Hi, two prisons have agreed to try a wheeled patrol robot on the track between their fences. Nights are short of staff, and walking the rounds is what gets skipped. It drives the round, films all round itself, talks through a loudspeaker and reports to the control room. We need the first ones driving there soon, and about 50 a year after that. It's a premium product: staying in service matters more than the last bit of cost.

It patrols at 6 km/h on asphalt, 8 hours on a charge, in rain and from -10 to 35 °C. There are 12 degree ramps and speed bumps 50 mm high. Keep it under 1,050 mm long, 1,450 mm tall and 130 kg, and under 750 mm wide whatever its wheels are doing. It must turn round on a path 1.2 m wide. The cameras should sit at least 1.1 m up. The dock is settled: two sprung fingers on the centreline, 286 and 312 mm above the ground, 29 V and up to 15 A.

People will stand near it and some will shove it. It has to notice a leg (the usual 70 mm test piece) 1.5 m away in any direction, and be down to a crawl before it touches anyone. Stop functions go to performance level d of ISO 13849-1. A 200 N push at the top mustn't break anything. With the power off it stays put on a ramp, yet a guard can free it and push it, and it can be towed or lifted from either end. Our maker is a small vehicle-body and machine shop. There's no money for closed moulds, and two fitters build each robot without a crane.

## Design

**1. What the track asks of each wheel**

I size for the full 130 kg, so 319 N a wheel.
- A 12 degree ramp pulls back with 130 × 9.81 × sin 12° = 265 N, and rolling adds about 25 N. On a 240 mm tyre that is 290 × 0.12 / 4 = 8.7 N m a wheel.
- The worst wheel carries twice its share, 640 N, with 450 N sideways (grip 0.7). This case sizes forks, bearings and pillars.

**2. Turning round on a 1.2 m path**

- Front-wheel steering at 35 degrees on a 580 mm wheelbase sweeps about 2.6 m. It loses.
- Four fixed wheels, skidding round, need about 21 N m each on dry asphalt, over twice the ramp's torque, and they grind their tyres.
- I steer all four wheels by ±90 degrees. The robot turns on its own centre, and its bumper ends sweep a circle of 1,067 mm.

**3. Driving inside the wheel**

A geared motor of some 150 mm behind the wheel would swing far outside the tyre's own turning circle, which has a radius of 123 mm. I use a direct-drive hub motor: 10 N m rated, 25 peak, 133 rpm, which is 6 km/h. A 16 N m spring-applied brake behind the fork fits inside the same circle. A latching hand lever frees it. Its contact opens the coil circuit, and the drives give no torque until all four circuits are closed.

The wheel shaft runs in two 6003 bearings, 48 mm between centres, with the tyre's middle between them. The tyre is pinched between the inner cover and a screwed ring, so it changes without opening the motor.

**4. Steering over the tyre**

The kingpin stands over the tyre's middle, so drive and brake forces don't twist the steering. Scrubbing the worst-loaded tyre at rest takes about 0.7 × 640 × 0.02 = 9 N m. A 10 N m gear motor through 31 and 45 teeth gives 14.5 N m. That is 430 N at the teeth, which are 14 mm wide, module 1.5, in C45.

The kingpin (42CrMo4) runs in two 6005 bearings 70 mm apart. The sideways load puts 450 × 350 / 70 = 2.3 kN on the lower one, against a static rating of about 6.5 kN. Pins stop the steering at 100 degrees, so a wheel turned by hand can't wring the cables in the hollow kingpin.

The fork is one bent plate of 8 mm S355 on the inner side only, so the wheel comes off outward. At its bend, 64 mm wide beside the cable slot, 142 N m gives about 208 MPa, before the bend's own stress rise; S355 yields at 355. Its fatigue life is still to be worked out.

**5. Springs that still move in a corner**

Each steering case slides ±20 mm on two 20 mm pillars. The sideways load, with the wheel's own load 57 mm outboard of the pillars, presses the guides with about 4.9 kN in all. Plain bushes at 0.15 friction would then hold with 740 N, more than the wheel's load. Linear ball bushes, 93 mm between centres, carry at most 1.35 kN each against 4 kN. Two springs of 2.9 N/mm and a damper serve each corner. The springs are 156 mm long when free. 4 mm of that carries the ballast, which would otherwise sink the body by 98 / (8 × 2.9) = 4.2 mm.

**6. Weight low, works reachable**

The battery is 25.6 V, 80 Ah, 17 kg, and lies on the floor between the axles. Computer, sensors, radio, lamps and fans take about 85 W, four held-off brakes 26 W and rolling about 70 W. I budget 200 W: 2,048 Wh / 200 W = 10.2 h. The pack has a heater for cold nights. Under the floor pan hangs a steel plate of 200 × 530 × 12 mm, 10 kg of ballast against tipping.

The frame is 33 aluminium tubes, mostly 30 × 30 × 2, welded. The motor drives sit above the axles; most other electrics are on two shelves that slide in from the side. Each bumper beam has two stays that butt on the frame for blows, and two braces up to the deck for lifting.

**7. A mast that doesn't hide a leg**

A lidar on top would see freely but take every shove. I put it under the camera head, between two metal plates on four posts. Even a round post of 8 mm would hide about 210 mm at 1.5 m. So across the lidar's window each post is a blade 2.2 mm thick, edge-on to the beams: 2 × atan(1.1 / 49.7) = 2.5 degrees, or 66 mm at 1.5 m from the mast. Three posts are screwed. The fourth is slotted for the cameras' flat lead.

**8. Slowing down before contact**

A safety controller reads the lidar's fields, a stop button on the mast and a pressure edge on each bumper. Anything within 1.5 m of the mast, steering past 30 degrees or reversing holds the wheels to 0.1 m/s. From 1.67 m/s the brakes alone need 1.67² / (2 × 4.1) = 0.34 m on the level. The field reaches 0.86 m behind the tail.

**9. Skins without closed moulds**

Injection moulding is ruled out, and hand-laid glass fibre costs hours on every robot. Four vacuum-formed ASA pieces, 3 mm thick, do it: a hood, a body shell and two fenders. The walls of body shell and fenders get at least 3 degrees of draft; the hood, pulled square to its tilted rim, has only about 1 degree at its brow and back. The hood laps the shell by 36 mm with a 3 mm gap, which lets cooling air out. Four screws free the hood, and it lifts off over the mast.

**Cables**

Motor and brake leads (6 and 3 mm) climb the fork's guarded slot and pass through the kingpin's 12 mm bore. They get their plug housings above it, because the housings wouldn't pass.

**Making, at 50 a year**

- Frame: sawn 6063 tube. Pillar seats are reamed after welding, since welding moves them.
- Decks, bridges, shelves, forks, ballast: laser-cut, then bent and drilled in jigs where needed.
- Kingpins, sleeves, hubs, rims, covers: turned, with paired bearing seats bored from one side.
- Steering cases: milled 6061, main seats in one set-up.
- Mast foot, head, cap and visors: sintered nylon, which needs no tool.
- Bought: motors, brakes, bearings, battery, drives, controller, computer and sensors.

**Assembly and service**

1. Weld the frame, ream it, bond in the pillars, screw on the fenders.
2. Build steering modules and hub motors on the bench, so that two people can lift each one.
3. Drop the modules on their pillars; add springs, bridges, steering motors and dampers.
4. Fit forks, wheels and brakes, then the floor pan with its ballast, and the bumpers.
5. Slide in the battery, strap it, slide in the shelves, lay the cables.
6. Lower the body shell, bolt on the mast, lower the hood.

**Check against the brief**

- Length 930 mm of 1,050, height 1,300 mm of 1,450, cameras at 1,245 mm where 1,100 is the least: met.
- Filming all round: met, 4 × 120 = 480 degrees for 360. Loudspeaker and radio are fitted; their reach on the track is to be tested.
- Width: 652 mm over the arches, 676 mm with wheels steered: met. The wider base named below makes that 712 and 736 mm, still under 750.
- Turning on 1.2 m: met, 1,067 mm, but only at a crawl; half a turn takes about 11 s. On the wider base, with bumpers widened alike, it is 2 × √(465² + 291²) = 1,097 mm and about 12 s.
- Mass: my budget is 110 kg with the ballast, while the pieces add up to about 123 kg. Under 130 either way; to be weighed. That leaves 7 kg for the scanners and the wider base.
- 6 km/h and 12 degree ramps: met, 8.7 of 10 N m, where nothing stands within 1.5 m of the mast. Beside a nearer fence it crawls. With the scanners named below, the 1.5 m count from the body, and it crawls at the foot of a ramp too. How near do the fences run? If it would crawl for long, the side fields must be worked out anew. Brakes hold 16 N m against 8.
- 50 mm bumps: clearance met, 65 mm under the forks; the climb is to be tested.
- 8 hours: met by the 200 W budget with a new, warm pack, 10.2 h. Cold, age and the heater may take 22% of that together: not shown, to be worked out and then tested in the cold.
- Dock: heights met at design load, ballast included. The contact bars are 9.4 mm high, and about 11 kg more on the springs would sink them past the fingers. So would 4.7 mm of tyre wear, and the tread is 7 mm deep: missed on worn tyres, so the bars must be taller. The charge way is fused at 20 A for the dock's 15 A; how warm the contacts get is to be tested.
- Leg at 1.5 m: measured from the mast, the shadow is 66 mm against 70, which is slim. A leg 1.5 m from the body's rear corner stands about 2.1 m from the mast, where a blade hides 93 mm: missed on those narrow lines. Outdoor safety scanners, low down, must watch 1.5 m all round the body. At a corner the turning tyre leaves them only about 40 mm and hides part of the flank, so their number and places must still be settled, within the limits of length, width and turning. A 12 degree ramp rises 0.32 m in that distance, so scanners low enough for someone lying down see the ramp too, and the robot crawls at its foot. Detection elsewhere is to be tested.
- Crawl before contact: missed for low objects close by, elsewhere to be tested. Low objects close by can pass under the lidar's view, and the depth cameras that see them aren't in the stop circuit. The flanks have no pressure edge. Down a 12 degree ramp the brakes alone need 0.68 m. Of the 0.86 m behind the tail that leaves 0.18 m, or 0.11 s at full speed, for lidar and drives to react. So the safety controller allows reverse only at 0.1 m/s, on the level too. The scanners must also guard the flanks, low objects and those 0.68 m.
- Performance level d: the controller is rated for it; the whole circuit is still to be assessed.
- 200 N push: I estimate 95 MPa in the blades, but about 227 MPa if the push lies along the cap's edge and twists the head. 6061-T6 yields at 240, which leaves next to nothing, so the posts are 7075-T6, whose yield of about 480 leaves a factor of two. The mast is to be tested. The robot as a whole misses: without ballast a steady 190 N or so at the head would tip it, and with the 10 kg under its floor 190 × 123/113 = 207 N starts to, or 200 N at its very top. That is too close, since the body also leans on its springs, and a fall can break things. That is the price of a narrow body with high cameras. So the wheels must stand 30 mm further out on each side, 736 mm in all, with the skins widened to match: 207 × 245/215 = 236 N, or 227 N at the very top. What the lean takes off that must be worked out, and the whole is to be tested. Floor, decks, bridges, arches, bumpers and lamps have to be worked out anew for that, and the springs matched to the added weight, or the dock contacts sink.
- Freeing, pushing, towing, lifting: provided for; to be tested. On a 12 degree ramp a freed robot pulls away with 265 N, so a line must hold it first, and a label by the levers must say so.
- Rain: the body is drained and ventilated, not watertight. Battery, drives and computer are sealed units, but the steering motors, their encoders, the router, the navigation unit, the depth cameras and the bare vehicle board carry no water rating. Each needs a rated type or a sealed case, or a protective coating on the board. To be tested, as is the heat inside at 35 °C.
- Two fitters, no crane: met for every piece and bench-built module; none is heavier than the 17 kg battery. Setting the finished robot down from its stand takes a lift table.
- Cost: not costed.

The model that follows doesn't have the scanners, the wider base, the taller contact bars, the rain protection and the label by the brake levers yet. It can't be released until all are in and tested, together with the mast posts and the ballast.

design.py (build123d, millimetres) builds the pieces and their assembly, and ends with product, the parts list, where each made piece names the folder of its shop programs. Its other words: bodies: what moves as one, the first standing still; joins: how the copies of a body hold; joints: a tree, each at 0 in the pose drawn; stops: copies that meet at the end of a range; couples: gears, screws, belts and cables; rolls: how it runs on the floor; springs: their two ends; cables: drawn only; order: each copy with the way it comes from, and how far; show: about six seconds of the product at work; along: threaded on before the wire is fixed; yearly: how many are made in a year; spec: the ratings, loads, sizes and flows of such a product; drives: what moves each axis. Part 1 of 4:

FILE: design.py
"""Outdoor patrol robot: four sprung, steered hub-motor wheels under two formed shells and a sensor mast. The front lies toward -x."""
import math
from functools import cache

from build123d import *


UP, DOWN = (Align.CENTER, Align.CENTER, Align.MIN), (Align.CENTER, Align.CENTER, Align.MAX)
SIDES = (-1, 1)
LEAD_IN = 0.5
PITCH = {3: 0.5, 4: 0.7, 5: 0.8, 6: 1.0}  # ISO 261
CLEAR = {3: 3.4, 4: 4.5, 5: 5.5, 6: 6.6}  # ISO 273, medium
KEY_AF = {3: 2.5, 4: 3, 5: 4, 6: 5}
SINK = 2.24  # ISO 10642 head, in diameters
WASHERS = {3: (7, 3.2, 0.5), 5: (15, 5.3, 1)}  # ISO 7089 M3, ISO 7093 M5: outside, bore, thickness

# ---- covers
HEIGHT, SILL, WALL = 1300, 130, 3
# The skin's rows are z, front, rear and half width. The lowest stands out far enough for 3 degrees of draft
SKIN = [(130, 448, 448, 317), (410, 421, 421, 299), (690, 372, 369, 260), (970, 301, 277, 176)]
DRAFT = 3
FULL = 3.7  # 2 is an ellipse, more is squarer
SEAM_Z, SEAM_TILT = 609, 13
LAP, LAP_GAP = 36, 3  # the gap takes up the scatter of both walls, and lets the cooling air out
HOOD_SCREW_X, HOOD_SCREW_UP, WELL_NUT = 170, 14, (9.5, 14, 16)  # the nut's hole, length and flange
SEAM = Plane.XY.offset(SEAM_Z).rotated((0, -SEAM_TILT, 0))
HOOD_STEPS = (440, 490, 540, 590, 640, 690, 740, 790, 840, 880, 905, 920, 930)
# The brow's rows are z and how far the front stands out. Its underside slopes so that it leaves the tool
BROW = [(936, -1), (941, -3), (946, -4), (951, -2.5), (956, 0), (961, 2.5), (966, 5), (971, 7.5)]
ROOF = [(976, 0.5), (980, 3), (983, 8), (985, 15), (987, 24), (989, 35), (990.5, 46), (991, 56)]  # z, how far in from the wall
ROOF_Z = ROOF[-1][0]
CREASE_Z, CREASE_DEEP, CREASE_LEDGE, CREASE_R = (343, 412), 2.5, 25, 2500  # two shallow steps across the nose, which fade out toward the corners
HATCH_X, HATCH_W, HATCH_R, FLANGE_R = (-362, 320), 444, (120, 150), 9  # opening in the body shell's top flange
ARCH = [(141, 60, 0), (155, 327, 115), (332, 327, 150), (444, 256, 50), (455, 60, 0)]  # x, z, radius
ARCH_PLAN = [(130, 332, 0), (300, 317, 200), (470, 252, 0)]  # x, y, radius
ARCH_TOP, ARCH_RIM, ARCH_EDGE = ARCH[1][1], 13, 7
ARCH_GAP, WELT = 2.5, (14, 9)  # a welt covers the gap and blends the fender into the shell: how far it reaches over each
WELT_WAY = [(145, 310, 131), (149, 306, 215), (185, 300, 297), (262, 287, 327), (340, 257, 317), (395, 198, 286), (423, 120, 269), (431, 0, 263)]
APRON = [(0, 271, 0), (135, 271, 150), (207, 292, 5), (207, 100, 0)]  # y, z, radius: the shell's edge over a bumper
APRON_SIDE = 198  # from here outward the edge follows the arch
BUMPER_LEAN = math.degrees(math.atan2(ARCH[4][0] - ARCH[3][0], ARCH[3][1] - ARCH[4][1]))
BUMPER = Plane((ARCH[4][0] - (SILL - ARCH[4][1]) * math.tan(math.radians(BUMPER_LEAN)), 0, SILL)).rotated((0, -BUMPER_LEAN, 0))
STRIP_L, STRIP_D, STRIP_H, STRIP_LEAD_Y, STRIP_LEAD_D = 522, 14, 14, 100, 5
SLOT_R, SLOT_PLAY, BOND = 4.5, 0.3, 0.1  # corner of a routed slot, room round what sits in it; glue line
ELASTIC_BOND, BEAM_TAPE_W = 2, 38  # acrylic foam tape, which lets a long plastic piece grow on aluminium
LAMP_Z, LAMP_H, LAMP_Y, LAMP_X, LAMP_PROUD, LAMP_DEEP = 407, 15, (176, 250), (287, 360), 3, 5.5
TAPE_H, TAPE_T = 9, 2.5  # LED tape
VISOR_Z, VISOR_W, VISOR_H = (467, 578), 170, 44
VISOR = [(-10, 22), (-3, 22), (18, 2), (18, -2), (5, -22), (-10, -22)]  # out from the wall, up
VIEW = Plane(((VISOR[3][0] + VISOR[4][0]) / 2, 0, (VISOR[3][1] + VISOR[4][1]) / 2), x_dir=(0, 1, 0),
             z_dir=(VISOR[3][1] - VISOR[4][1], 0, VISOR[4][0] - VISOR[3][0]))
DEPTH_CAM, DEPTH_BACK, DEPTH_SCREW, PANE = (90, 24, 25), 9, (22.5, 26), (90, 19, 2)
CONTACT_Z, CONTACT_L, CONTACT_H, CONTACT_T, CONTACT_PROUD = (286, 312), 200, 10, 8, 1
HOLDER_L, HOLDER_H, HOLDER_BACK, CONTACT_SCREW, CONTACT_TAP = 120, 20, 4, 30, 5
LUG_T, LUG_REACH, LUG_H = 0.8, 6.5, 9

# ---- mast
MAST_X, MAST_W, MAST_R, MAST_WALL = -177, 98, 8, 4
FOOT_Z, FOOT_W, FOOT_H = 976, 144, 116  # the foot goes on down through the roof
FOOT_FLANGE, FOOT_FLANGE_T, FOOT_MOUTH, FOOT_BOLT, FOOT_BOSS, FOOT_INSERT = 162, 6, 100, 56, 16, 12
FOOT_PEGS, PEG_D = [(-60, 0), (60, 25)], 8  # they fit the mast plate one way round only
GASKET_W, GASKET_FREE, ROOF_HOLE, MAST_BORE, ROOF_PAD_D = 10, 8, 146, 32, 25
LIDAR_PLATE_T, LIDAR_D, LIDAR_BANDS, LIDAR_PCD, LIDAR_PLUG, LIDAR_SOCKET_Y = 8, 94, (0, 26, 85, 98), 70, 32, 8
POST_D, POST_L, POST_AT = 14, 100, 40
POST_TAP, POST_WAY, DUCT_BORE, MAST_FLOOR, PLATE_PCD = 12.5, 11, 8, 8, 76
BLADE_T, BLADE_R = 2.2, 1  # across the lidar's window each post is a blade, edge-on to the beams
POST_FLATS, POST_SUNK, POST_POCKET = 12, 3, (14.4, 12.1, 1.6)  # flats in a pocket (diameter, width, corner) aim the blade
POST_OVERALL, POST_FLAT_L = POST_L + 2 * POST_SUNK, POST_SUNK + LEAD_IN
BLADE_Z = (POST_SUNK + LIDAR_BANDS[1] - BLADE_R, POST_SUNK + LIDAR_BANDS[2] + BLADE_R)
FLAT_LEAD = (6, 1.5)  # the camera hub's flat Ethernet lead
DUCT_SEAL_L = [LIDAR_PLATE_T - POST_SUNK + end for end in (BLADE_Z[0], POST_OVERALL - BLADE_Z[1])]
LIDAR_Z = FOOT_Z + FOOT_H + LIDAR_PLATE_T
HEAD_Z, CAP_T = LIDAR_Z + POST_L + LIDAR_PLATE_T, 6
HEAD_H, EYE_Z, EYE_D, EYE_BARREL, EYE_L, EYE_SUNK = HEIGHT - CAP_T - HEAD_Z, 37, 34, 26, 24, 2
CAP_RIM, CAP_LEDGE, CAP_PCD, CAP_LAND, CAP_GASKET_FREE, CAP_GASKET_T = 1.5, 7, 82, 7, 3, 2
USB_HUB, USB_HUB_SCREW, USB_HUB_BOSS, USB_HUB_H = 38, 14, 5, 10
STOP_Z, STOP_PLATE, STOP_T, STOP_HOLE = 65, 48, 3, 22.3  # IEC 60947-5-1 panel hole
FOOT_LEAN = math.atan2((FOOT_W - MAST_W) / 2, FOOT_H)
STOP = Plane((-FOOT_W / 2 + STOP_Z * math.tan(FOOT_LEAN), 0, STOP_Z), x_dir=(0, -1, 0), z_dir=(-math.cos(FOOT_LEAN), 0, math.sin(FOOT_LEAN)))

# ---- wheel; z runs outward along the axle from the tyre's middle. Steps are (diameter, from, to)
WHEEL_X, WHEEL_Y, TYRE_D, TYRE_W, LUGS = 290, 215, 240, 80, 24
AXLE_Z = TYRE_D / 2
RIM_D, RIM_HALF, RIM_FACE, RIM_PCD, RIM_SCREWS, RIM_TAP = 156, 28, 24, 148, 6, 9
TYRE_BORE, TYRE_BEAD = 152, 29  # stretched over the rim and pinched between the inner cover and the tyre ring
RIM_OUT, RIM_IN = [(RIM_D, -RIM_HALF, RIM_FACE)], [(140, -RIM_HALF, 18), (137, 18, RIM_FACE)]
DISC_D, DISC_Z = 168, 33
OUTER_OUT = [(RIM_IN[1][0] - 0.05, 21, RIM_FACE), (RIM_D, RIM_FACE, RIM_HALF), (132, RIM_HALF, 36), (74, 36, 40)]
OUTER_IN = [(125, 21, 31), (20, 31, 34.5)]
INNER_OUT = [(102, -37, -DISC_Z), (DISC_D, -DISC_Z, -RIM_HALF), (RIM_IN[0][0] - 0.05, -RIM_HALF, -25)]
INNER_IN = [(73, -37, -35.5), (90, -35.5, -25)]  # seat of a DIN 3760 seal 70 x 90 x 10
BREATHER_AT = (0, -58)
FORK_Y, FORK_T = -48, 8
HUB_OUT = [(44, FORK_Y - 4, FORK_Y), (70, FORK_Y, -10), (43.95, -10, 17)]
HUB_IN = [(35, FORK_Y - 4, 15), (31, 15, 17)]  # seats of two 6003 bearings
SEAL_LEAD = [(66, -42), (70, -36.5)]  # DIN 3760 lead-in of 20 degrees; the cable's notch ends below the lips' free bore
HUB_PCD, HUB_CABLE_D, HUB_NOTCH, HUB_SEAL_L = 56, 10, 8, 12
WHEEL_BEARING, WHEEL_BEARING_Z = (17, 35, 10, 22.8), (-43, 5)  # bore, outside, width, inner ring
SHAFT = [(13.98, -84, -54), (17.01, -54, 15), (22, 15, 24), (56, 24, 31), (19.97, 31, 34)]
SHAFT_PCD, SHAFT_KEY, SHAFT_KEY_Z = 42, (5, 16, 3), -73  # DIN 6885: width, length, depth
STACK, STATOR_D, STATOR_BORE, STATOR_WEB, MAGNET_BORE = 32, 128, 92, 6, 129.6
BRAKE_D, BRAKE_L, BRAKE_PCD, BRAKE_LEAD = 103, 52, 90, 10
YOKE_Z, YOKE_D, YOKE_W, YOKE_T, LEVER_L, LEVER_KNOB, LEVER_SWING = 38, 115, 14, 3, 124, 20, 10  # the brake's hand release
CLIPS = {17: (16.2, 1, 1.1, 22), 22: (21, 1.2, 1.3, 27.5), 35: (37, 1.5, 1.6, 29.5), 47: (49.5, 1.75, 1.85, 40)}  # DIN 471, 472: groove, thickness, slot, free edge

# ---- steering and suspension; the origin lies on the ground under the kingpin, y points outward
CROWN_Z, FORK_R, FORK_W, FORK_EYE, FORK_SLOT, FORK_SLOT_START = 250, 12, 76, 55, 12, 35
GUARD_W, GUARD_T, GUARD_Z, GUARD_END, GUARD_SCREW = 36, 1, 168, 12, (12, 180)
KINGPIN = [(64, 258, 267), (31, 267, 274), (25.01, 274, 355.5), (21.98, 355.5, 389), (19.98, 389, 421)]
KINGPIN_BORE, KINGPIN_BELL, KINGPIN_PCD, KINGPIN_KEY, KINGPIN_KEY_Z = 12, (36, 269), 48, (6, 14, 3.5), 375
KINGPIN_SEAL_Z = 276  # low down, so that the cables twist over half a metre
KINGPIN_LEADS = [(-2, 6), (3.2, 3)]  # x and diameter of the cables of motor and brake
DOWEL_HOLES = (4.97, 5.1)  # for ISO 2338 5 m6: tight in the kingpin, sliding in the fork
KING_BEARING, KING_BEARING_Z = (25, 47, 12, 32), (274, 344)  # 6005
CARRIER_Z, CARRIER_H, CARRIER_FLOOR, LID_T, LID_TAP = 359, 36, 10, 8, 12
LID_Z = CARRIER_Z + CARRIER_H
LID_TOP = LID_Z + LID_T
SLEEVE_OUT = [(56, 268, 353), (82, 353, CARRIER_Z), (53.97, CARRIER_Z, 362)]
SLEEVE_IN, SLEEVE_PCD, SLEEVE_SCREWS, SLEEVE_SEAT = [(46.99, 268, 356), (42, 356, 362)], 69, 8, 54
MODULE, GEAR_TEETH, PINION_TEETH, BACKLASH, TEETH_Z = 1.5, 45, 31, 0.1, (371, 385)
GEAR = [(32, 356, TEETH_Z[0]), (MODULE * (GEAR_TEETH + 2), *TEETH_Z)]
PINION = [(15.97, CARRIER_Z, TEETH_Z[0]), (MODULE * (PINION_TEETH + 2), *TEETH_Z), (26, TEETH_Z[1], 400)]
GEAR_BORE, PINION_BORE, PINION_FLAT, PINION_SCREW_Z, GEAR_POCKET, PINION_POCKET = 22, 12, 5, 393, 75, 56
LOCK, LOCK_R, LOCK_PIN, LOCK_HOLE = 100, 25, (6, 16), 5.97  # ISO 2338 pins stop the steering 10 degrees past its range
MOTOR_Y = -MODULE * (GEAR_TEETH + PINION_TEETH) / 2
MOTOR_D, MOTOR_CAN, MOTOR_GEAR, MOTOR_L, MOTOR_BOSS, MOTOR_PCD, MOTOR_TAP, MOTOR_SHAFT = 56, 52, 61.5, 153.5, 32, 44, 10, 32
MOTOR_PLATE, MOTOR_PLATE_T, MOTOR_PLATE_SCREW = (60, 64), 6, (24, 26)
MOTOR_Z = LID_TOP + MOTOR_PLATE_T
PILLAR_X, PILLAR_D, PILLAR_BORE, PILLAR_SEAT, PILLAR_FLOAT = 56, 20, 14, 18, 2  # hollow precision shaft
PILLAR_GROUND = 19.96  # h6 once it is chromed
DAMPER_Y, DAMPER_SCREW, TRAVEL, BOSS_R = -101, 17, 20, 24
PILLARS = [(side * PILLAR_X, MOTOR_Y) for side in SIDES]
CARRIER, LID = ([(0, 0, 41), (*PILLARS[0], BOSS_R), (0, tail, 7), (*PILLARS[1], BOSS_R)] for tail in (-96, DAMPER_Y))  # x, y, radius
LID_SCREWS = [(side * x, y) for x, y in ((38, -26), (35, -82)) for side in SIDES]
BUSH_BORE, BUSH_D, BUSH_L, BUSH_FLANGE, BUSH_WALL = 16, 18, 12, 24, 1  # ISO 3547 flanged bush for the pinion's journal
BALL_BUSH_D, BALL_BUSH_L, GUIDE_SPACER = 32, 45, (28, 48)  # ISO 10285 linear ball bush; the spacer's bore and length
GUIDE_D, GUIDE_Z, GUIDE_L, GUIDE_MOUTH, GUIDE_LIP, BUFFER_D, BUFFER_T = 38, 363, 142, 27, 24, 38, 6
SPRING_D, SPRING_WIRE, SPRING_COILS, SPRING_FREE = 48, 3.5, 6, 156  # 2.9 N/mm each
ENCODER_D, READER_X, READER_SCREW, READER_H, LID_BORE = 51, 33, 10, 10, 22

# ---- frame
TUBE, TUBE_WALL, POST_X, RAIL_Y, RAIL_HALF, FLOOR_Z, FLOOR_HALF = 30, 2, 122, 80, 362, 115, 298
PLATE_T, SHEET_T, SHEET_R = 6, 3, 3
DECK_TOP = ARCH_TOP + PLATE_T
BRIDGE_Z, BRIDGE_T = GUIDE_Z + GUIDE_L + TRAVEL + BUFFER_T, 8
BRIDGE_TOP, SHELF_Z, TOWER_TOP = BRIDGE_Z + BRIDGE_T, 750, FOOT_Z - PLATE_T
TOP_RAIL = (-250, POST_X + TUBE / 2)
OUTRIGGER, OUTRIGGER_END, SHELL_SCREW_Y = 20, 246, 235
BRIDGE_BOLTS, SHELF_BOLT, SKID_BOLT, PAN_BOLT, STRAP_Y, SILL_BOLT = (235, 345), 70, 45, 225, 195, 258
NUT_HOLE, NUT_HEAD, NUT_L, NUT_THREAD = 9, 11.3, 13, 8  # countersunk blind rivet nut M6, as set
DECK, DECK_BAY = [(150, 95), (212, 178), (366, 178)], 90  # x, half width; the bay round a kingpin's sleeve
BRIDGE_WINDOW, SHELF_L, SHELF_W = (104, 84), 208, (410, 400)
VENT_X, VENT_D, VENT_SCREW, DECK_LEAD, KINGPIN_HOLE = 276, 70, 71.5, (345, 30, 10), 68
FENDER_SCREWS = [(VENT_X, y) for y in (-125, -45, 45, 125)]
FILTER_D, FILTER_T, FILTER_WALL, TOP_FAN_AT, TOP_FAN_HOLE = 64, 20, 2, (155, 150), 76
SPLASH_D, SPLASH_T, FLOOR_SEAL = 82, 2, (11, 600, 12)
PAD, PAD_T, PAD_FITTED = (160, 28), 10, 7  # the foam still presses on a battery that is 2 mm small
LANES, LANE_X, LANE_PITCH, COMB = (4, 3, 4, 3, 3, 5, 3, 4, 4), 146, 13, (12, 120, 16)  # diameters of the cables that climb the tower
SKID_W, SKID_RISE, STAY, STAY_Y, BEAM, BEAM_L, STRAP_W = 160, 4.5, (15, 30), 60, (20, 40), 480, 30
BEAM_BACK = WALL + ELASTIC_BOND + BEAM[0]  # from the bumper's face
BRACE_Y, BRACE_W, BRACE_T, BRACE_R, BRACE_TAB, BRACE_HOLE = 88, 20, 5, 8, 20, 44  # flat bar, and the fender's opening round its upper tab
BRACE_SPOTS = [(VENT_X, side * BRACE_Y) for side in SIDES]
SILL_T, SILL_HALF, SILL_TOP = 2, 302, 179
LEDGE_X, LEDGE_W = 168, 36  # the floor pan's corners stand out into the arches
BALLAST, BALLAST_SCREW_X = (200, 530, 12), 85  # 10 kg of steel, between the skid plates
BATTERY, SWITCH_Y, SWITCH_Z, SWITCH_HOLE = (200, 440, 200), -262, 190, 22.5
BOARD_AT, BOARD_SIZE, BOARD_T, BOARD_HOLE, STANDOFF_H = (0, -148), (160, 90), 1.6, (75, 40), 10
BOARD_Z = SHELF_Z + SHEET_T + STANDOFF_H
BOARD_PLUGS = {
    "supply": (-60, 36), "safety": (-28, 36), "battery": (4, 36), "computer": (24, 36), "front drive": (42, 36), "rear drive": (60, 36),
    "lamp 1": (-60, -36), "lamp 2": (-44, -36), "fan 1": (0, -36), "fan 2": (16, -36), "lamp 3": (44, -36), "lamp 4": (60, -36),
}
EAR, EAR_T, SOCKET_D, SOCKET_H = 14, 3, 11, 6
UNITS = {  # bought boxes: place, size, whether the ears lie along x, sockets
    "Contactor": ((0, -165, BRIDGE_Z + SHEET_T), (52, 52, 56), True, [(-15, 14), (15, 14), (0, -16), (15, -3), (-15, -3)]),
    "Precharge relay": ((0, -85, BRIDGE_Z + SHEET_T), (56, 50, 28), False, [(-20, 0), (-4, 0)]),
    "Fuse block": ((0, 0, BRIDGE_Z + SHEET_T), (130, 76, 34), True,
                   [(-15, -24), (25, -24), (-54, 0), (54, 0), (-15, 24), (-45, -24), (52, -24), (52, 24), (25, 24), (-40, 24)]),
    "Safety controller": ((0, 83, BRIDGE_Z + SHEET_T), (110, 60, 36), False, [(x, y) for x in (-46, -26, 0, 26, 46) for y in (-15, 15)]),
    "Converter": ((0, 165, BRIDGE_Z + SHEET_T), (120, 74, 32), True, [(-12, -20), (-40, 20), (40, 20)]),
    "Computer": ((0, 0, SHELF_Z + SHEET_T), (170, 120, 54), True, [(x, y) for x in (-70, 70) for y in (-45, -22, 0, 22, 45)]),
    "Router": ((-50, 145, SHELF_Z + SHEET_T), (84, 64, 28), False, [(-20, -15)]),
    "Navigation unit": ((50, 145, SHELF_Z + SHEET_T), (64, 64, 26), False, [(20, -15)]),
    "Wheel drive": ((258, 0, BRIDGE_TOP), (74, 112, 34), False, [(-22, -42), (-22, 42), (-6, -42), (-6, 42), (-24, 0), (-24, -18), (22, 0), (-24, 18)]),
    "Steering drive": ((329, 0, BRIDGE_TOP), (54, 112, 24), False, [(-14, -42), (-14, 42), (6, -24), (6, 24), (-14, 0)]),
}


# ---- shapes that several pieces use
def ring_of(d, count, start=0):
    return [(d / 2 * math.cos(a), d / 2 * math.sin(a)) for a in (math.radians(start + k * 360 / count) for k in range(count))]


def square_of(x, y=None):
    return [(i * x, j * (y or x)) for i in SIDES for j in SIDES]


def core_d(d):
    return round(d - PITCH[d], 1)


def stepped(steps, bore=False, blind=False):
    """The (diameter, z) points of a turned outline, with a lead-in on every outside corner."""
    points, way = [], 1 if bore else -1
    for k, (d, z0, z1) in enumerate(steps):
        low = k == 0 or (steps[k - 1][0] - d) * way > 0
        high = not blind if k == len(steps) - 1 else (steps[k + 1][0] - d) * way > 0
        points += [(d + 2 * LEAD_IN * way, z0), (d, z0 + LEAD_IN)] if low else [(d, z0)]
        points += [(d, z1 - LEAD_IN), (d + 2 * LEAD_IN * way, z1)] if high else [(d, z1)]
    return points


def section(outside, inside=()):
    """Half the section of a turned piece, from (diameter, z) points that rise with z."""
    inside = list(inside) or [(0, outside[0][1])]
    if inside[-1][1] < outside[-1][1]:
        inside += [(0, inside[-1][1])] * (inside[-1][0] > 0) + [(0, outside[-1][1])]
    with BuildSketch(Plane.XZ) as half:
        Polygon(*[(d / 2, z) for d, z in outside + inside[::-1]], align=None)
    return half.sketch


def band(outside, bore, z0, z1, plane=Plane.XY):
    with BuildPart() as ring:
        with BuildSketch(plane.offset(z0)):
            Circle(outside / 2)
            if bore:
                Circle(bore / 2, mode=Mode.SUBTRACT)
        extrude(amount=z1 - z0)
    return ring.part


def bar_ring(outside, bore, z0, z1):
    with BuildPart() as ring:
        revolve(section(stepped([(outside, z0, z1)]), stepped([(bore, z0, z1)], True)), Axis.Z)
    return ring.part


def blind_thread(d, depth):
    """The room of a tapped hole that runs down from z = 0, drilled three pitches deeper."""
    with BuildPart() as hole:
        Cylinder(d / 2, depth, align=DOWN)
        Cylinder(core_d(d) / 2, depth + 3 * PITCH[d], align=DOWN)
    return hole.part


def holed(outline, holes):
    """A sketch less round holes (x, y, diameter)."""
    with BuildSketch() as plate:
        add(outline)
        for x, y, d in holes:
            with Locations((x, y)):
                Circle(d / 2, mode=Mode.SUBTRACT)
    return plate.sketch


def sized(spots, d):
    return [(x, y, d) for x, y in spots]


def plate(sketch, thickness):
    with BuildPart() as flat:
        extrude(sketch, amount=thickness, dir=(0, 0, 1))
    return flat.part


def on(plane, spots):
    return [plane.location * Pos(x, y) for x, y in spots]


def top(z):
    return Plane.XY.offset(z)


def under(z):
    return Plane((0, 0, z), x_dir=(1, 0, 0), z_dir=(0, 0, -1))


def groove(size, z, way):
    """The room of a circlip's groove that starts at z."""
    root, _, slot, _ = CLIPS[size]
    return band(*((size + 1, root) if root < size else (root, size - 1)), *sorted((z, z + way * slot)))


def keyway(key, d, z):
    """The room of a DIN 6885 keyway on the +x side of a shaft."""
    with BuildPart() as slot:
        with BuildSketch(Plane.YZ.offset(d / 2 - key[2])):
            with Locations((0, z)):
                SlotOverall(key[1], key[0], rotation=90)
        extrude(amount=key[0])
    return slot.part


def hull(circles):
    """The taut outline round circles (x, y, radius) that are listed anticlockwise."""
    normals = [math.atan2(b[1] - a[1], b[0] - a[0]) - math.acos((a[2] - b[2]) / math.dist(a[:2], b[:2])) for a, b in zip(circles, circles[1:] + circles[:1])]
    spot = lambda c, a: (c[0] + c[2] * math.cos(a), c[1] + c[2] * math.sin(a))
    with BuildSketch() as outline:
        with BuildLine():
            for k, c in enumerate(circles):
                a, b = normals[k - 1], normals[k]
                ThreePointArc(spot(c, a), spot(c, a + (b - a) % math.tau / 2), spot(c, b))
                Line(spot(c, b), spot(circles[(k + 1) % len(circles)], b))
        make_face()
    return outline.sketch


def rounded(corners, plane=Plane.XY, inset=0):
    """A closed outline through (u, v, radius) corners; the first and the last stay sharp."""
    with BuildSketch(plane) as outline:
        with BuildLine():
            FilletPolyline(*[c[:2] for c in corners], radius=[c[2] for c in corners[1:-1]])
            Line(corners[-1][:2], corners[0][:2])
        make_face()
        if inset:
            offset(amount=-inset, kind=Kind.INTERSECTION)
    return outline.sketch


def folded(start, heading, run, thickness, radius, width):
    """A strip across y, folded in x and z: run lists its flats and, between them, its bends in degrees to the left."""
    here, way, sides = Vector(*start), Vector(1, 0).rotate(Axis.Z, heading), []
    left = lambda v: Vector(-v.Y, v.X)
    with BuildPart() as strip:
        with BuildSketch(Plane.XZ):
            with BuildLine():
                sides = [here, here + left(way) * thickness]
                Line(*sides)
                for k, amount in enumerate(run):
                    if k % 2:
                        centre = sides[0] + left(way) * (radius + thickness if amount > 0 else -radius)
                        swing = lambda p, a: centre + (p - centre).rotate(Axis.Z, a)
                        for p in sides:
                            ThreePointArc(p, swing(p, amount / 2), swing(p, amount))
                        sides, way = [swing(p, amount) for p in sides], way.rotate(Axis.Z, amount)
                    else:
                        for p in sides:
                            Line(p, p + way * amount)
                        sides = [p + way * amount for p in sides]
                Line(*sides)
            make_face()
        extrude(amount=width / 2, both=True)
    return strip.part


# ---- covers
def girth(z, inset=0):
    """Front, rear and half width of the skin at height z, on one smooth curve through its rows."""
    weights = [math.prod((z - b[0]) / (a[0] - b[0]) for b in SKIN if b is not a) for a in SKIN]
    return tuple(sum(w * row[i] for w, row in zip(weights, SKIN)) - inset for i in (1, 2, 3))


def shell_girth(z, inset=0):
    """The body shell is alike at both ends."""
    _, long, half = girth(z, WALL + LAP_GAP + inset)
    return long, long, half


def rim_point(row, turn):
    z, front, rear, half = row
    c, s = math.cos(turn), math.sin(turn)
    reach = (abs(c) ** FULL + abs(s) ** FULL) ** (-1 / FULL)
    return Vector((rear - front) / 2 + (rear + front) / 2 * reach * c, half * reach * s, z)


def flank(x, z, side):
    front, rear, half = girth(z)
    return Vector(x, side * half * (1 - abs((2 * x + front - rear) / (front + rear)) ** FULL) ** (1 / FULL), z)


def hood_seat(x, side):
    """The place of a screw on the hood's flank, just over its rim."""
    z = SEAM_Z + x * math.tan(math.radians(SEAM_TILT)) + HOOD_SCREW_UP
    here = flank(x, z, side)
    return Location(Plane(here, z_dir=(flank(x, z + 0.1, side) - here).cross(flank(x + 0.1, z, side) - here) * side))


def skin(rows, inset, frame=Plane.XY):
    """A smooth solid through rows (z, front, rear, half width), its faces moved in by inset."""
    wires, half = [], 16
    for k, row in enumerate(rows):
        points = []
        for turn in (i * math.pi / half for i in range(2 * half + 1)):
            below, here, above = (rim_point(rows[min(max(j, 0), len(rows) - 1)], turn) for j in (k - 1, k, k + 1))
            up = sum((v.normalized() for v in (here - below, above - here) if v.length), Vector())
            out = (rim_point(row, turn + 0.001) - rim_point(row, turn - 0.001)).cross(up).normalized()
            if k in (0, len(rows) - 1):  # the end sections stay flat
                out = Vector(0, 0, 1) if out.Z > 0.9 else Vector(out.X, out.Y, 0) / (1 - out.Z**2)
            points.append(frame.to_local_coords(here - out * inset))
        across = [Vector(0, (points[i + 1] - points[i]).length * way, 0) for i, way in ((0, 1), (half, -1))]
        wires.append(Wire([Edge.make_spline(points[i : i + half + 1], ways, parameters=list(range(half + 1)), scale=False)
                           for i, ways in ((0, across), (half, across[::-1]))]))
    return Solid.make_loft(wires)


@cache
def hood_body(inset):
    rows = [(z, *girth(z)) for z in HOOD_STEPS]
    rows += [(z, girth(z)[0] + out, *girth(z)[1:]) for z, out in BROW]
    rows += [(z, girth(z, d - 1.5)[0] + BROW[-1][1], *girth(z, d)[1:]) for z, d in ROOF]
    return skin(rows, inset, SEAM)


HOOD_SEATS = [hood_seat(x, side) for x, side in square_of(HOOD_SCREW_X, 1)]
WELL_NUT_SEATS = [seat * Pos(0, 0, -WALL - LAP_GAP) for seat in HOOD_SEATS]


def roof_hole_sketch():
    """Square on the roof, and seen here along the hood's own z."""
    middle = SEAM.to_local_coords(Vector(MAST_X, 0, ROOF_Z - WALL / 2))
    with BuildSketch() as hole:
        with Locations((middle.X, 0)):
            RectangleRounded(round(ROOF_HOLE * math.cos(math.radians(SEAM_TILT))), ROOF_HOLE, MAST_R + 2)
    return hole.sketch


def make_hood():
    """The white shell, with its rim on z = 0. Four screws free it, and it lifts off over the mast."""
    with BuildPart() as hood:
        add(hood_body(0))
        add(hood_body(WALL), mode=Mode.SUBTRACT)
        Box(1200, 800, 400, align=DOWN, mode=Mode.SUBTRACT)
        extrude(roof_hole_sketch(), amount=600, mode=Mode.SUBTRACT)
        with Locations(*[SEAM.location.inverse() * seat for seat in HOOD_SEATS]):
            Cylinder(CLEAR[6] / 2, 4 * WALL, mode=Mode.SUBTRACT)
    return hood.part


@cache
def shell_skin(inset):
    return skin([(z, *shell_girth(z, -WALL - LAP_GAP)) for z in range(100, 821, 90)], WALL + LAP_GAP + inset)


def crease(z, inset):
    """The room that a crease takes out of the nose: a wall with the least draft, which ends in a ledge."""
    floor, high = CREASE_R - CREASE_DEEP, 60
    wall, ledge = (high * math.tan(math.radians(angle)) for angle in (DRAFT, CREASE_LEDGE))
    with BuildPart() as room:
        with BuildSketch(Plane.XZ):
            Polygon((-floor, 0), (wall - floor, high), (-floor - ledge, high), (-floor - ledge, -high), align=None)
            if inset:
                offset(amount=inset, kind=Kind.INTERSECTION)
        revolve(axis=Axis.Z, revolution_arc=8)
    return Pos(CREASE_R - shell_girth(z)[0], 0, z) * Rot(0, 0, -4) * room.part


@cache
def shell_body(inset):
    with BuildPart() as shell:
        add(shell_skin(inset))
        with Locations(SEAM.offset(LAP - inset)):
            Box(1200, 800, 500, align=UP, mode=Mode.SUBTRACT)
        fillet(shell.faces().filter_by(GeomType.PLANE).sort_by(Axis.Z)[-1].edges(), FLANGE_R - inset)
        for z in CREASE_Z:
            add(crease(z, inset), mode=Mode.SUBTRACT)
    return shell.part


def arch_sketch(inset):
    return rounded(ARCH, Plane.XZ, inset)


def hatch_sketch():
    with BuildSketch() as hatch:
        with Locations((sum(HATCH_X) / 2, 0)):
            Rectangle(HATCH_X[1] - HATCH_X[0], HATCH_W)
        for end, radius in zip((0, -1), HATCH_R):
            fillet(hatch.vertices().group_by(Axis.X)[end], radius)
    return hatch.sketch


def apron_sketch():
    return rounded([(-y, z, r) for y, z, r in APRON[:0:-1]] + APRON[1:], Plane.YZ)


def slot_sketch(plane, u0, u1, z, high, radius=SLOT_R, play=0):
    with BuildSketch(plane) as slot:
        with Locations(((u0 + u1) / 2, z)):
            if 2 * radius < high:
                RectangleRounded(abs(u1 - u0) - 2 * play, high - 2 * play, radius - play)
            else:
                SlotOverall(abs(u1 - u0) - 2 * play, high - 2 * play)
    return slot.sketch


def end_slots(end):
    """The slots in the front (-1) or rear (1) wall, as sketches on x = 0."""
    slots = [slot_sketch(Plane.YZ, side * LAMP_Y[0], side * LAMP_Y[1], LAMP_Z, LAMP_H) for side in SIDES]
    slots.append(slot_sketch(Plane.YZ, -VISOR_W / 2, VISOR_W / 2, VISOR_Z[end > 0], VISOR_H))
    return slots + [slot_sketch(Plane.YZ, -CONTACT_L / 2, CONTACT_L / 2, z, CONTACT_H, CONTACT_H) for z in CONTACT_Z if end > 0]


def side_slots():
    return [slot_sketch(Plane.XZ, end * LAMP_X[0], end * LAMP_X[1], LAMP_Z, LAMP_H) for end in SIDES]


def flange_seat(x, y, depth):
    """The place at x, y on the plane that lies depth under the top of the body shell's flange."""
    tilt = math.radians(SEAM_TILT)
    return SEAM.location * Pos((x + (LAP - WALL - 1 - OUTRIGGER / 2) * math.sin(tilt)) / math.cos(tilt), y, LAP - depth)


SHELL_SCREWS = square_of(POST_X, SHELL_SCREW_Y)


def make_body_shell():
    """The slate shell. Its top flange lies under the hood and is screwed to four outriggers."""
    with BuildPart() as shell:
        add(shell_body(0))
        add(shell_body(WALL), mode=Mode.SUBTRACT)
        with Locations((0, 0, SILL)):
            Box(1200, 800, 400, align=DOWN, mode=Mode.SUBTRACT)
        add(Solid.extrude(hatch_sketch().face(), (0, 0, ROOF_Z)), mode=Mode.SUBTRACT)
        for end in SIDES:
            add([Solid.extrude(s.face(), (end * 500, 0, 0)) for s in (apron_sketch(), *end_slots(end))], mode=Mode.SUBTRACT)
        for side in SIDES:
            arch = Pos(0, side * APRON_SIDE) * Solid.extrude(arch_sketch(-ARCH_GAP).face(), (0, side * 200, 0))
            add([Solid.extrude(s.face(), (0, side * 400, 0)) for s in side_slots()], mode=Mode.SUBTRACT)
            add([arch, Rot(0, 0, 180) * arch], mode=Mode.SUBTRACT)
        with Locations(*[flange_seat(x, y, 0) for x, y in SHELL_SCREWS]):
            Cylinder(CLEAR[6] / 2, 4 * WALL, mode=Mode.SUBTRACT)
        with Locations(*WELL_NUT_SEATS):
            Cylinder(WELL_NUT[0] / 2, 4 * WALL, mode=Mode.SUBTRACT)
    return shell.part


@cache
def fender_body(inset):
    with BuildPart() as fender:
        extrude(arch_sketch(inset), amount=400, both=True)
        with BuildSketch(top(ARCH[0][1] - 10)):
            Polygon(*[(x, -y) for x, y, _ in ARCH_PLAN], *[(x, y) for x, y, _ in ARCH_PLAN[::-1]], align=None)
            offset(amount=-inset, kind=Kind.INTERSECTION)
        extrude(amount=ARCH_TOP - 40, taper=DRAFT, mode=Mode.INTERSECT)
        knees = [e for e in fender.edges().filter_by(GeomType.LINE) if abs(e.center().X - ARCH_PLAN[1][0]) < 5 and abs(e.center().Y) > 100 and (e % 0).Z ** 2 > 0.9]
        fillet(knees, ARCH_PLAN[1][2] - inset)
        low = ARCH[0][1] + 10
        ends = [f for f in fender.faces() if abs(f.normal_at().Y) > 0.5]
        fillet([e for f in ends for e in f.edges() if e.center().Z > low and sum(any(e.is_same(o) for o in g.edges()) for g in ends) == 1], ARCH_EDGE - inset)
    return fender.part


FENDER_HOLES = [(WHEEL_X, side * WHEEL_Y, KINGPIN_HOLE) for side in SIDES] + [(VENT_X, 0, VENT_D)] + sized(BRACE_SPOTS, BRACE_HOLE)
AXLE_PILLARS = [(WHEEL_X + x, side * (WHEEL_Y + y)) for side in SIDES for x, y in PILLARS]
FENDER_DRILLED = [DECK_LEAD, *sized(FENDER_SCREWS, CLEAR[5])]
ARCH_LEAN = math.atan2(ARCH[1][0] - ARCH[0][0], ARCH[1][1] - ARCH[0][1])
SWITCH = Location(Plane((ARCH[0][0] + (SWITCH_Z - ARCH[0][1]) * math.tan(ARCH_LEAN), SWITCH_Y, SWITCH_Z), x_dir=(0, 1, 0),
                        z_dir=(-math.cos(ARCH_LEAN), 0, math.sin(ARCH_LEAN))).offset(-WALL))  # on the wall of an arch, just inside its rim
STRIP_LEAD = BUMPER.location * Pos(0, STRIP_LEAD_Y, STRIP_H / 2) * Rot(0, 90, 0)


def make_fender():
    """Both wheel arches of one end and the bumper between them."""
    with BuildPart() as fender:
        add(fender_body(0))
        add(fender_body(WALL), mode=Mode.SUBTRACT)
        with Locations((0, 0, SILL)):
            Box(1200, 800, 400, align=DOWN, mode=Mode.SUBTRACT)
        extrude(arch_sketch(ARCH_RIM), amount=400, both=True, mode=Mode.SUBTRACT)
        for x, y, d in FENDER_HOLES + FENDER_DRILLED:
            with Locations((x, y, ARCH_TOP)):
                Hole(d / 2, 60)
        with Locations(STRIP_LEAD):
            Hole(STRIP_LEAD_D / 2, 2 * WALL)
        with Locations(SWITCH):
            Cylinder(SWITCH_HOLE / 2, 4 * WALL, mode=Mode.SUBTRACT)
    return fender.part


def nearest(faces, point):
    """The nearest point on some faces, and their normal there."""
    face = min(faces, key=lambda face: face.distance_to(point))
    foot = face.closest_points(point)[0]
    return foot, face.normal_at(foot)


def make_welt():
    """A rubber cove on the shell's edge, drawn as it lies on the fender."""
    shell = [max(shell_skin(0).faces(), key=lambda face: face.center().Y)]
    fender = extrude(arch_sketch(0), amount=400, both=True).faces()
    way, count, halves = Spline(*WELT_WAY), 24, ([], [])
    for k in range(count + 1):
        corner = way @ (k / count)
        for _ in range(4):
            corner, out = nearest(shell, corner)
            corner, up = nearest(fender, corner)
        high, _ = nearest(shell, corner + (up - out * up.dot(out)).normalized() * WELT[0])
        low, _ = nearest(fender, corner + (out - up * up.dot(out)).normalized() * WELT[1])
        for half, side in zip(halves, SIDES):
            a, b, c, hollow = (Vector(p.X, side * p.Y * (k < count), p.Z) for p in (high, low, corner, (high + low) * 0.4 + corner * 0.2))
            half.append(Wire([Edge.make_line(c, a), Edge.make_three_point_arc(a, hollow, b), Edge.make_line(b, c)]))
    return Solid.make_loft(halves[0] + halves[1][-2::-1])


def make_filter_cup():
    """Hangs through the rear fender under the fan, and comes off from below with two screws."""
    deep = FILTER_T + FILTER_WALL
    with BuildPart() as cup:
        with BuildSketch(under(-WALL)):
            SlotCenterToCenter(2 * FENDER_SCREWS[2][1], 16, rotation=90)
        extrude(amount=EAR_T)
        Cylinder(FILTER_D / 2 + FILTER_WALL, deep, align=DOWN)
        Cylinder(FILTER_D / 2, FILTER_T, align=DOWN, mode=Mode.SUBTRACT)
        extrude(grille_sketch(), amount=-deep, mode=Mode.SUBTRACT)
        with Locations(*[(0, y) for _, y in FENDER_SCREWS[1:3]]):
            Hole(CLEAR[5] / 2)
    return cup.part


def make_air_filter():
    return band(FILTER_D, 0, -FILTER_T, 0)


def make_splash_ring():
    """Closes the gap round a kingpin's sleeve."""
    return band(SPLASH_D, SLEEVE_OUT[0][0] + 0.6, 0, SPLASH_T)  # it bends to the fender's crown, but is drawn flat


def make_bumper_strip():
    with BuildPart() as strip:
        with BuildSketch(Plane.XZ):
            Rectangle(STRIP_D, STRIP_H, align=(Align.MIN, Align.MIN))
        extrude(amount=STRIP_L / 2, both=True)
        fillet(strip.edges().filter_by(Axis.Y).group_by(Axis.X)[-1], 5)
    return strip.part


def corner_band(outer, inner, high, first, last):
    """A band round the rear right corner at the lamps' height, between two insets of the body shell."""
    lines = [[tuple(rim_point((0, *shell_girth(LAMP_Z, inset)), math.radians(first + (last - first) * k / 8)))[:2] for k in range(9)]
             for inset in (outer, inner)]
    with BuildPart() as corner:
        with BuildSketch():
            with BuildLine():
                for k, points in enumerate(lines):
                    Spline(*points)
                    Line(lines[0][-k], lines[1][-k])
            make_face()
        extrude(amount=high / 2, both=True)
    return corner.part


def make_lamp_lens():
    with BuildPart() as lens:
        add(corner_band(-LAMP_PROUD, LAMP_DEEP, LAMP_H + 2, 26, 60))
        end_slot = Solid.extrude(slot_sketch(Plane.YZ, *LAMP_Y, 0, LAMP_H, play=SLOT_PLAY).face(), (500, 0, 0))
        side_slot = Solid.extrude(slot_sketch(Plane.XZ, *LAMP_X, 0, LAMP_H, play=SLOT_PLAY).face(), (0, 400, 0))
        add(end_slot.fuse(side_slot), mode=Mode.INTERSECT)
        add(corner_band(LAMP_DEEP - TAPE_T, LAMP_DEEP + 3, TAPE_H + 2 * BOND, 26, 60), mode=Mode.SUBTRACT)  # channel for the tape
    return lens.part


def make_led_tape():
    return corner_band(LAMP_DEEP - TAPE_T + BOND, LAMP_DEEP, TAPE_H, 34, 52)


DEPTH_SCREWS = [VIEW.location * Pos(side * DEPTH_SCREW[0], -DEPTH_CAM[1] / 2, -DEPTH_SCREW[1]) * Rot(90, 0, 0) for side in SIDES]


def make_visor():
    """A wedge over a depth camera that looks down at the road; x points out of the wall."""
    wide, high, deep = DEPTH_CAM
    with BuildPart() as visor:
        with BuildSketch(Plane.XZ):
            Polygon(*VISOR, align=None)
        extrude(amount=VISOR_W, both=True)
        extrude(slot_sketch(Plane.YZ, -VISOR_W / 2, VISOR_W / 2, 0, VISOR_H, play=SLOT_PLAY), amount=40, both=True, mode=Mode.INTERSECT)
        with Locations(VIEW.offset(-DEPTH_BACK)):
            Box(wide + 2 * WALL, high + 2 * WALL, deep, align=DOWN)
            with Locations((0, 0.2)):
                Box(wide + 0.6, high + 0.4, 2 * deep, align=DOWN, mode=Mode.SUBTRACT)
        with BuildSketch(VIEW):
            RectangleRounded(PANE[0] - 6, PANE[1] - 4, 2)
        extrude(amount=-DEPTH_BACK, mode=Mode.SUBTRACT)
        with BuildSketch(VIEW):
            RectangleRounded(PANE[0] + 0.6, PANE[1] + 0.6, 3)
        extrude(amount=-PANE[2], mode=Mode.SUBTRACT)
        with Locations(*DEPTH_SCREWS):
            Cylinder(CLEAR[3] / 2, WALL + 1, align=UP, mode=Mode.SUBTRACT)
    return visor.part


def make_visor_pane():
    with BuildPart() as pane:
        with BuildSketch():
            RectangleRounded(*PANE[:2], 3)
        extrude(amount=PANE[2])
    return pane.part


def make_depth_camera():
    with BuildPart() as camera:
        with Locations(VIEW.offset(-DEPTH_BACK)):
            Box(*DEPTH_CAM, align=DOWN)
            with Locations((-30, 0), (-5, 0), (20, 0), (35, 0)):
                Hole(4, 1)
        with Locations(*DEPTH_SCREWS):
            Hole(1.5, 6)
    return camera.part


CONTACT_SPOTS = [(side * CONTACT_SCREW, 0) for side in SIDES]
CONTACT_THREAD = blind_thread(3, CONTACT_TAP)


def contact_sketch():
    with BuildSketch() as bar:
        SlotOverall(CONTACT_L - 4 * SLOT_PLAY, CONTACT_H - 2 * SLOT_PLAY)
    return bar.sketch


def make_charge_contact():
    """Two threads in its back hold it; the middle one takes the lead."""
    with BuildPart() as bar:
        extrude(contact_sketch(), amount=CONTACT_T)
        with Locations(*on(under(0), CONTACT_SPOTS + [(0, 0)])):
            add(CONTACT_THREAD, mode=Mode.SUBTRACT)
    return bar.part


def make_contact_holder():
    """Bonded behind the rear wall, whose lean its face follows; the contact's back lies on z = 0."""
    half, middle = HOLDER_H / 2, sum(CONTACT_Z) / 2
    face, lean = CONTACT_T - CONTACT_PROUD - WALL - 0.3, (girth(middle - half)[1] - girth(middle + half)[1]) / 2
    with BuildPart() as holder:
        with BuildSketch(Plane.YZ):
            Polygon((-half, -HOLDER_BACK), (half, -HOLDER_BACK), (half, face - lean), (-half, face + lean), align=None)
        extrude(amount=HOLDER_L / 2, both=True)
        Box(HOLDER_L, CONTACT_H, CONTACT_T, align=UP, mode=Mode.SUBTRACT)
        with BuildSketch():
            SlotOverall(2 * LUG_REACH + CONTACT_H, CONTACT_H - 1)
        extrude(amount=-HOLDER_BACK, mode=Mode.SUBTRACT)
        with Locations(*CONTACT_SPOTS):
            Hole(CLEAR[3] / 2)
    return holder.part


# ---- mast
POSTS, FOOT_BOLTS = square_of(POST_AT), square_of(FOOT_BOLT)
SCREWED_POSTS, DUCT_POST = POSTS[:3], POSTS[3]
CAP_SCREWS, PLATE_SPOTS, LIDAR_SPOTS = ring_of(CAP_PCD, 4), ring_of(PLATE_PCD, 4, 45), ring_of(LIDAR_PCD, 4)
USB_HUB_SPOTS = [(side * USB_HUB_SCREW, -side * USB_HUB_SCREW) for side in SIDES]
EYES = [Rot(0, 0, 90 * k) * Pos(MAST_W / 2 - EYE_SUNK, 0, EYE_Z) * Rot(0, 90, 0) for k in range(4)]
POST_THREAD = blind_thread(6, POST_TAP)
POST_PLACES = [Pos(x, y) * Rot(0, 0, math.degrees(math.atan2(y, x))) for x, y in POSTS]  # x points away from the lidar's axis
POST_OUT, DUCT_IN = [(POST_D, 0, POST_OVERALL)], [(DUCT_BORE, 0, POST_OVERALL)]


def mast_sketch(inset=0, wide=MAST_W):
    with BuildSketch() as outline:
        RectangleRounded(wide - 2 * inset, wide - 2 * inset, MAST_R - inset)
    return outline.sketch


def foot_body(inset, z0, z1):
    with BuildPart() as body:
        loft([top(z) * mast_sketch(inset, FOOT_W - 2 * z * math.tan(FOOT_LEAN)) for z in (z0, z1)])
    return body.part

def make_mast_foot():
    """Open below. It is pegged and bolted to the tower, and the hood lies on its flange."""
    with BuildPart() as foot:
        add(foot_body(0, 0, FOOT_H))
        add(foot_body(MAST_WALL, FOOT_FLANGE_T, FOOT_H - MAST_FLOOR), mode=Mode.SUBTRACT)
        with BuildSketch():
            RectangleRounded(FOOT_FLANGE, FOOT_FLANGE, MAST_R + GASKET_W)
        extrude(amount=FOOT_FLANGE_T)
        extrude(mast_sketch(0, FOOT_MOUTH), amount=FOOT_FLANGE_T, mode=Mode.SUBTRACT)
        with Locations(*FOOT_BOLTS):
            Cylinder(FOOT_BOSS / 2 + 2, FOOT_BOSS, align=UP)
            Cylinder(3.5, FOOT_INSERT + 2, align=UP, mode=Mode.SUBTRACT)  # for heat-set inserts
        with Locations(*FOOT_PEGS):
            Cylinder(PEG_D / 2, PLATE_T - 1, align=DOWN)
        chamfer(foot.edges().group_by(Axis.Z)[0], 1)
        for x, y, d in [(0, 0, MAST_BORE), *sized(POSTS, POST_WAY), *sized(LIDAR_SPOTS, 9), *sized(PLATE_SPOTS, CLEAR[5])]:
            with Locations((x, y, FOOT_H)):
                Hole(d / 2, MAST_FLOOR)
        with Locations(STOP):
            Cylinder(STOP_HOLE / 2, 4 * MAST_WALL, mode=Mode.SUBTRACT)
    return foot.part


def make_mast_gasket():
    """A soft D profile, drawn free. The hood's own weight squeezes it by a quarter."""
    with BuildPart() as gasket:
        with BuildSketch():
            RectangleRounded(FOOT_FLANGE, FOOT_FLANGE, MAST_R + GASKET_W)
            add(mast_sketch(0, FOOT_FLANGE - 2 * GASKET_W), mode=Mode.SUBTRACT)
        extrude(amount=GASKET_FREE)
        fillet(gasket.edges().group_by(Axis.Z)[-1], 4)
    return gasket.part


def make_roof_pad():
    return bar_ring(ROOF_PAD_D, 8, 0, ROOF_Z - WALL - TOWER_TOP)


LIDAR_PLATE_HOLES = [(*DUCT_POST, DUCT_BORE), *sized(SCREWED_POSTS, CLEAR[6]), *sized(LIDAR_SPOTS, CLEAR[4])]


def lidar_plate_sketch():
    return holed(mast_sketch(), [(0, 0, LIDAR_PLUG)])


def post_pockets_sketch():
    d, wide, corner = POST_POCKET
    with BuildSketch() as pocket:
        Circle(d / 2)
        Rectangle(2 * d, wide, mode=Mode.INTERSECT)
        fillet(pocket.vertices().group_by(Axis.Y)[0] + pocket.vertices().group_by(Axis.Y)[-1], corner)
    with BuildSketch() as pockets:
        with Locations(*POST_PLACES):
            add(pocket.sketch)
    return pockets.sketch


def make_lidar_plate():
    """One lies under the lidar and one, turned over, above it; with the posts they make a cage of metal."""
    with BuildPart() as cage:
        extrude(holed(lidar_plate_sketch(), LIDAR_PLATE_HOLES + sized(PLATE_SPOTS, 5)), amount=LIDAR_PLATE_T)
        extrude(top(LIDAR_PLATE_T) * post_pockets_sketch(), amount=-POST_SUNK, mode=Mode.SUBTRACT)
        chamfer(cage.edges(Select.LAST).group_by(Axis.Z)[-1], LEAD_IN)
    return cage.part


def make_lidar_base():
    with BuildPart() as base:
        Cylinder(LIDAR_D / 2, LIDAR_BANDS[1], align=UP)
        with Locations(*[(0, side * LIDAR_SOCKET_Y) for side in SIDES]):
            Cylinder(6, 10, align=DOWN)  # M12 sockets: Ethernet; supply and field outputs
        with Locations(*LIDAR_SPOTS):
            Cylinder(2, 8, align=UP, mode=Mode.SUBTRACT)
    return base.part


def make_lidar_window():
    return band(LIDAR_D - 2, 0, *LIDAR_BANDS[1:3])


def make_lidar_cap():
    return band(LIDAR_D, 0, *LIDAR_BANDS[2:])


def bladed_post(inside=()):
    """Round ends with two flats each, and between them a blade that lies along x."""
    with BuildPart() as post:
        revolve(section(stepped(POST_OUT), inside), Axis.Z)
        with BuildSketch(Plane.YZ):
            with Locations(*[(side * (BLADE_T + POST_D) / 2, sum(BLADE_Z) / 2) for side in SIDES]):
                RectangleRounded(POST_D, BLADE_Z[1] - BLADE_Z[0], BLADE_R)
            with Locations(*[(side * (POST_FLATS + POST_D) / 2, z) for side in SIDES for z in (0, POST_OVERALL)]):
                Rectangle(POST_D, 2 * POST_FLAT_L)
        extrude(amount=POST_D, both=True, mode=Mode.SUBTRACT)
    return post.part


def make_mast_post():
    with BuildPart() as post:
        add(bladed_post())
        with Locations(top(POST_OVERALL), under(0)):
            add(POST_THREAD, mode=Mode.SUBTRACT)
    return post.part


def make_duct_post():
    """Its bore leaves a slot in the blade, in which the camera hub's flat lead lies."""
    return bladed_post(stepped(DUCT_IN, True))


def duct_seal(length):
    """It lines the way through a lidar plate and the duct post's end, up to the blade's shoulder."""
    with BuildPart() as seal:
        add(cable_seal(DUCT_BORE, length, []))
        with BuildSketch():
            SlotOverall(*FLAT_LEAD)
        extrude(amount=-length, mode=Mode.SUBTRACT)
    return seal.part


def cap_seat_sketch(inset):
    """The ledge on which the cap seals, with a tab for each screw."""
    with BuildSketch() as seat:
        add(mast_sketch(CAP_LEDGE))
        with Locations(*CAP_SCREWS):
            Circle(CAP_LAND, mode=Mode.SUBTRACT)
    return mast_sketch(inset) - seat.sketch


def make_camera_head():
    with BuildPart() as head:
        extrude(mast_sketch(), amount=HEAD_H)
        extrude(top(MAST_FLOOR) * mast_sketch(MAST_WALL), amount=HEAD_H, mode=Mode.SUBTRACT)
        extrude(top(HEAD_H) * cap_seat_sketch(0), amount=-10)
        with Locations(*on(top(MAST_FLOOR), USB_HUB_SPOTS)):
            Cylinder(4.5, USB_HUB_BOSS, align=UP)
        with Locations(*on(top(HEAD_H), CAP_SCREWS), *on(top(MAST_FLOOR + USB_HUB_BOSS), USB_HUB_SPOTS)):
            Hole(2, 7)  # for heat-set inserts
        for x, y, d in sized(POSTS, POST_WAY) + sized(PLATE_SPOTS, CLEAR[5]):
            with Locations((x, y, MAST_FLOOR)):
                Hole(d / 2, MAST_FLOOR)
        with Locations(DUCT_POST):
            Cylinder(POST_WAY / 2, EYE_Z, align=UP, mode=Mode.SUBTRACT)  # lets the hub's plug up the corner
        with Locations(*EYES):
            Cylinder(EYE_D / 2 + 0.3, EYE_SUNK, align=UP, mode=Mode.SUBTRACT)
            Hole(EYE_BARREL / 2 + 0.3, MAST_WALL)
    return head.part


def make_cap_gasket():
    return plate(holed(cap_seat_sketch(CAP_RIM + 0.5), sized(CAP_SCREWS, CAP_LAND + 0.4)), CAP_GASKET_FREE)


def make_mast_cap():
    with BuildPart() as cap:
        extrude(mast_sketch(), amount=CAP_T)
        fillet(cap.edges().group_by(Axis.Z)[-1], 2)
        extrude(holed(mast_sketch(CAP_RIM), sized(CAP_SCREWS, CAP_LAND)), amount=CAP_GASKET_T, mode=Mode.SUBTRACT)
        with Locations(*on(top(CAP_T), CAP_SCREWS)):
            CounterSinkHole(CLEAR[3] / 2, SINK * 1.5, counter_sink_angle=90)
    return cap.part


def make_camera():
    with BuildPart() as camera:
        revolve(section([(EYE_BARREL, -EYE_L), (EYE_BARREL, 0), (EYE_D, 0), (EYE_D, EYE_SUNK), (EYE_D - 6, EYE_SUNK + 1.5)]), Axis.Z)
    return camera.part


def make_camera_lens():
    with BuildPart() as lens:
        with BuildSketch(Plane.XZ):
            with BuildLine():
                Polyline((0, 3), (0, 0), (10, 0))
                RadiusArc((10, 0), (0, 3), -18.2)
            make_face()
        revolve(axis=Axis.Z)
    return lens.part


def make_camera_nut():
    with BuildPart() as nut:
        add(bar_ring(EYE_BARREL + 7, EYE_BARREL, 0, 3))
        with PolarLocations(EYE_BARREL / 2 + 3.5, 4, 45):
            Box(3, 3, 6, mode=Mode.SUBTRACT)  # notches for a hook spanner
    return nut.part


def make_camera_hub():
    with BuildPart() as hub:
        Box(USB_HUB, USB_HUB, BOARD_T, align=UP)
        with Locations(*ring_of(24, 4), (USB_HUB_SCREW, USB_HUB_SCREW)):
            Box(6, 6, USB_HUB_H, align=UP)
        with Locations(*USB_HUB_SPOTS):
            Hole(CLEAR[3] / 2)
    return hub.part


def make_stop_plate():
    with BuildPart() as plate:
        with BuildSketch():
            RectangleRounded(STOP_PLATE, STOP_PLATE, 9)
            Circle(STOP_HOLE / 2, mode=Mode.SUBTRACT)
        extrude(amount=STOP_T)
    return plate.part


def make_stop_button():
    """Its head stands free for a palm, with 3 mm of stroke."""
    with BuildPart() as button:
        revolve(section([(18, -30), (18, -16), (22, -16), (22, 0), (25, 0), (25, 1), (16, 1), (16, 4.2), (26, 4.2), (26, 6), (20, 7.5)]), Axis.Z)
    return button.part


# ---- wheel
RIM_SPOTS, HUB_SPOTS, SHAFT_SPOTS, BRAKE_SPOTS = ring_of(RIM_PCD, RIM_SCREWS), ring_of(HUB_PCD, 4, 45), ring_of(SHAFT_PCD, 4, 45), ring_of(BRAKE_PCD, 3, 30)
HUB_CABLE, COVER_SPOTS = (0, HUB_PCD / 2), ring_of(RIM_PCD, RIM_SCREWS, 180 / RIM_SCREWS)
RIM_THREAD, COVER_THREAD = blind_thread(4, RIM_TAP), blind_thread(3, RIM_TAP)


def make_tyre():
    r, half, lip = TYRE_D / 2, TYRE_W / 2, DISC_D / 2 + 0.5
    with BuildPart() as tyre:
        with BuildSketch(Plane.XZ) as cut:
            side = [(TYRE_BORE / 2, TYRE_BEAD), (lip, TYRE_BEAD), (lip + 2, half - 4), (lip + 12, half), (r, half)]
            Polygon(*[(x, -z) for x, z in side], *side[::-1], align=None)
            fillet(cut.vertices().group_by(Axis.X)[-1], 14)
        revolve(axis=Axis.Z)
        for way in SIDES:  # staggered grooves between the shoulder lugs
            with Locations((0, 0, way * (half / 2 + 5))):
                with PolarLocations(r, LUGS, 90 / LUGS * way):
                    Box(14, 10, half, mode=Mode.SUBTRACT)
    return tyre.part


def make_rim():
    with BuildPart() as rim:
        revolve(section(stepped(RIM_OUT), stepped(RIM_IN, True)), Axis.Z)
        with Locations(*on(top(RIM_FACE), RIM_SPOTS), *on(under(-RIM_HALF), RIM_SPOTS)):
            add(RIM_THREAD, mode=Mode.SUBTRACT)
        with Locations(*on(top(RIM_FACE), COVER_SPOTS)):
            add(COVER_THREAD, mode=Mode.SUBTRACT)
    return rim.part


def tyre_ring_sketch():
    with BuildSketch() as ring:
        Circle(DISC_D / 2)
        Circle(OUTER_OUT[2][0] / 2 + 0.25, mode=Mode.SUBTRACT)
    return ring.sketch


def make_tyre_ring():
    """With it off, the tyre slides over the outer cover, and the motor stays shut."""
    with BuildPart() as ring:
        extrude(tyre_ring_sketch(), amount=DISC_Z - RIM_HALF)
        with Locations(*on(top(DISC_Z - RIM_HALF), RIM_SPOTS)):
            CounterSinkHole(CLEAR[4] / 2, SINK * 2, counter_sink_angle=90)
    return ring.part


def make_outer_cover():
    with BuildPart() as cover:
        revolve(section(stepped(OUTER_OUT), stepped(OUTER_IN, True, True)), Axis.Z)
        with Locations(*RIM_SPOTS):
            Hole(CLEAR[4] / 2)
        with Locations(*on(top(RIM_HALF), COVER_SPOTS)):
            CounterSinkHole(CLEAR[3] / 2, SINK * 1.5, RIM_HALF - RIM_FACE, 90)
        with Locations(*on(top(OUTER_OUT[-1][2]), SHAFT_SPOTS)):
            CounterSinkHole(CLEAR[6] / 2, SINK * 3, 12, 90)
    return cover.part
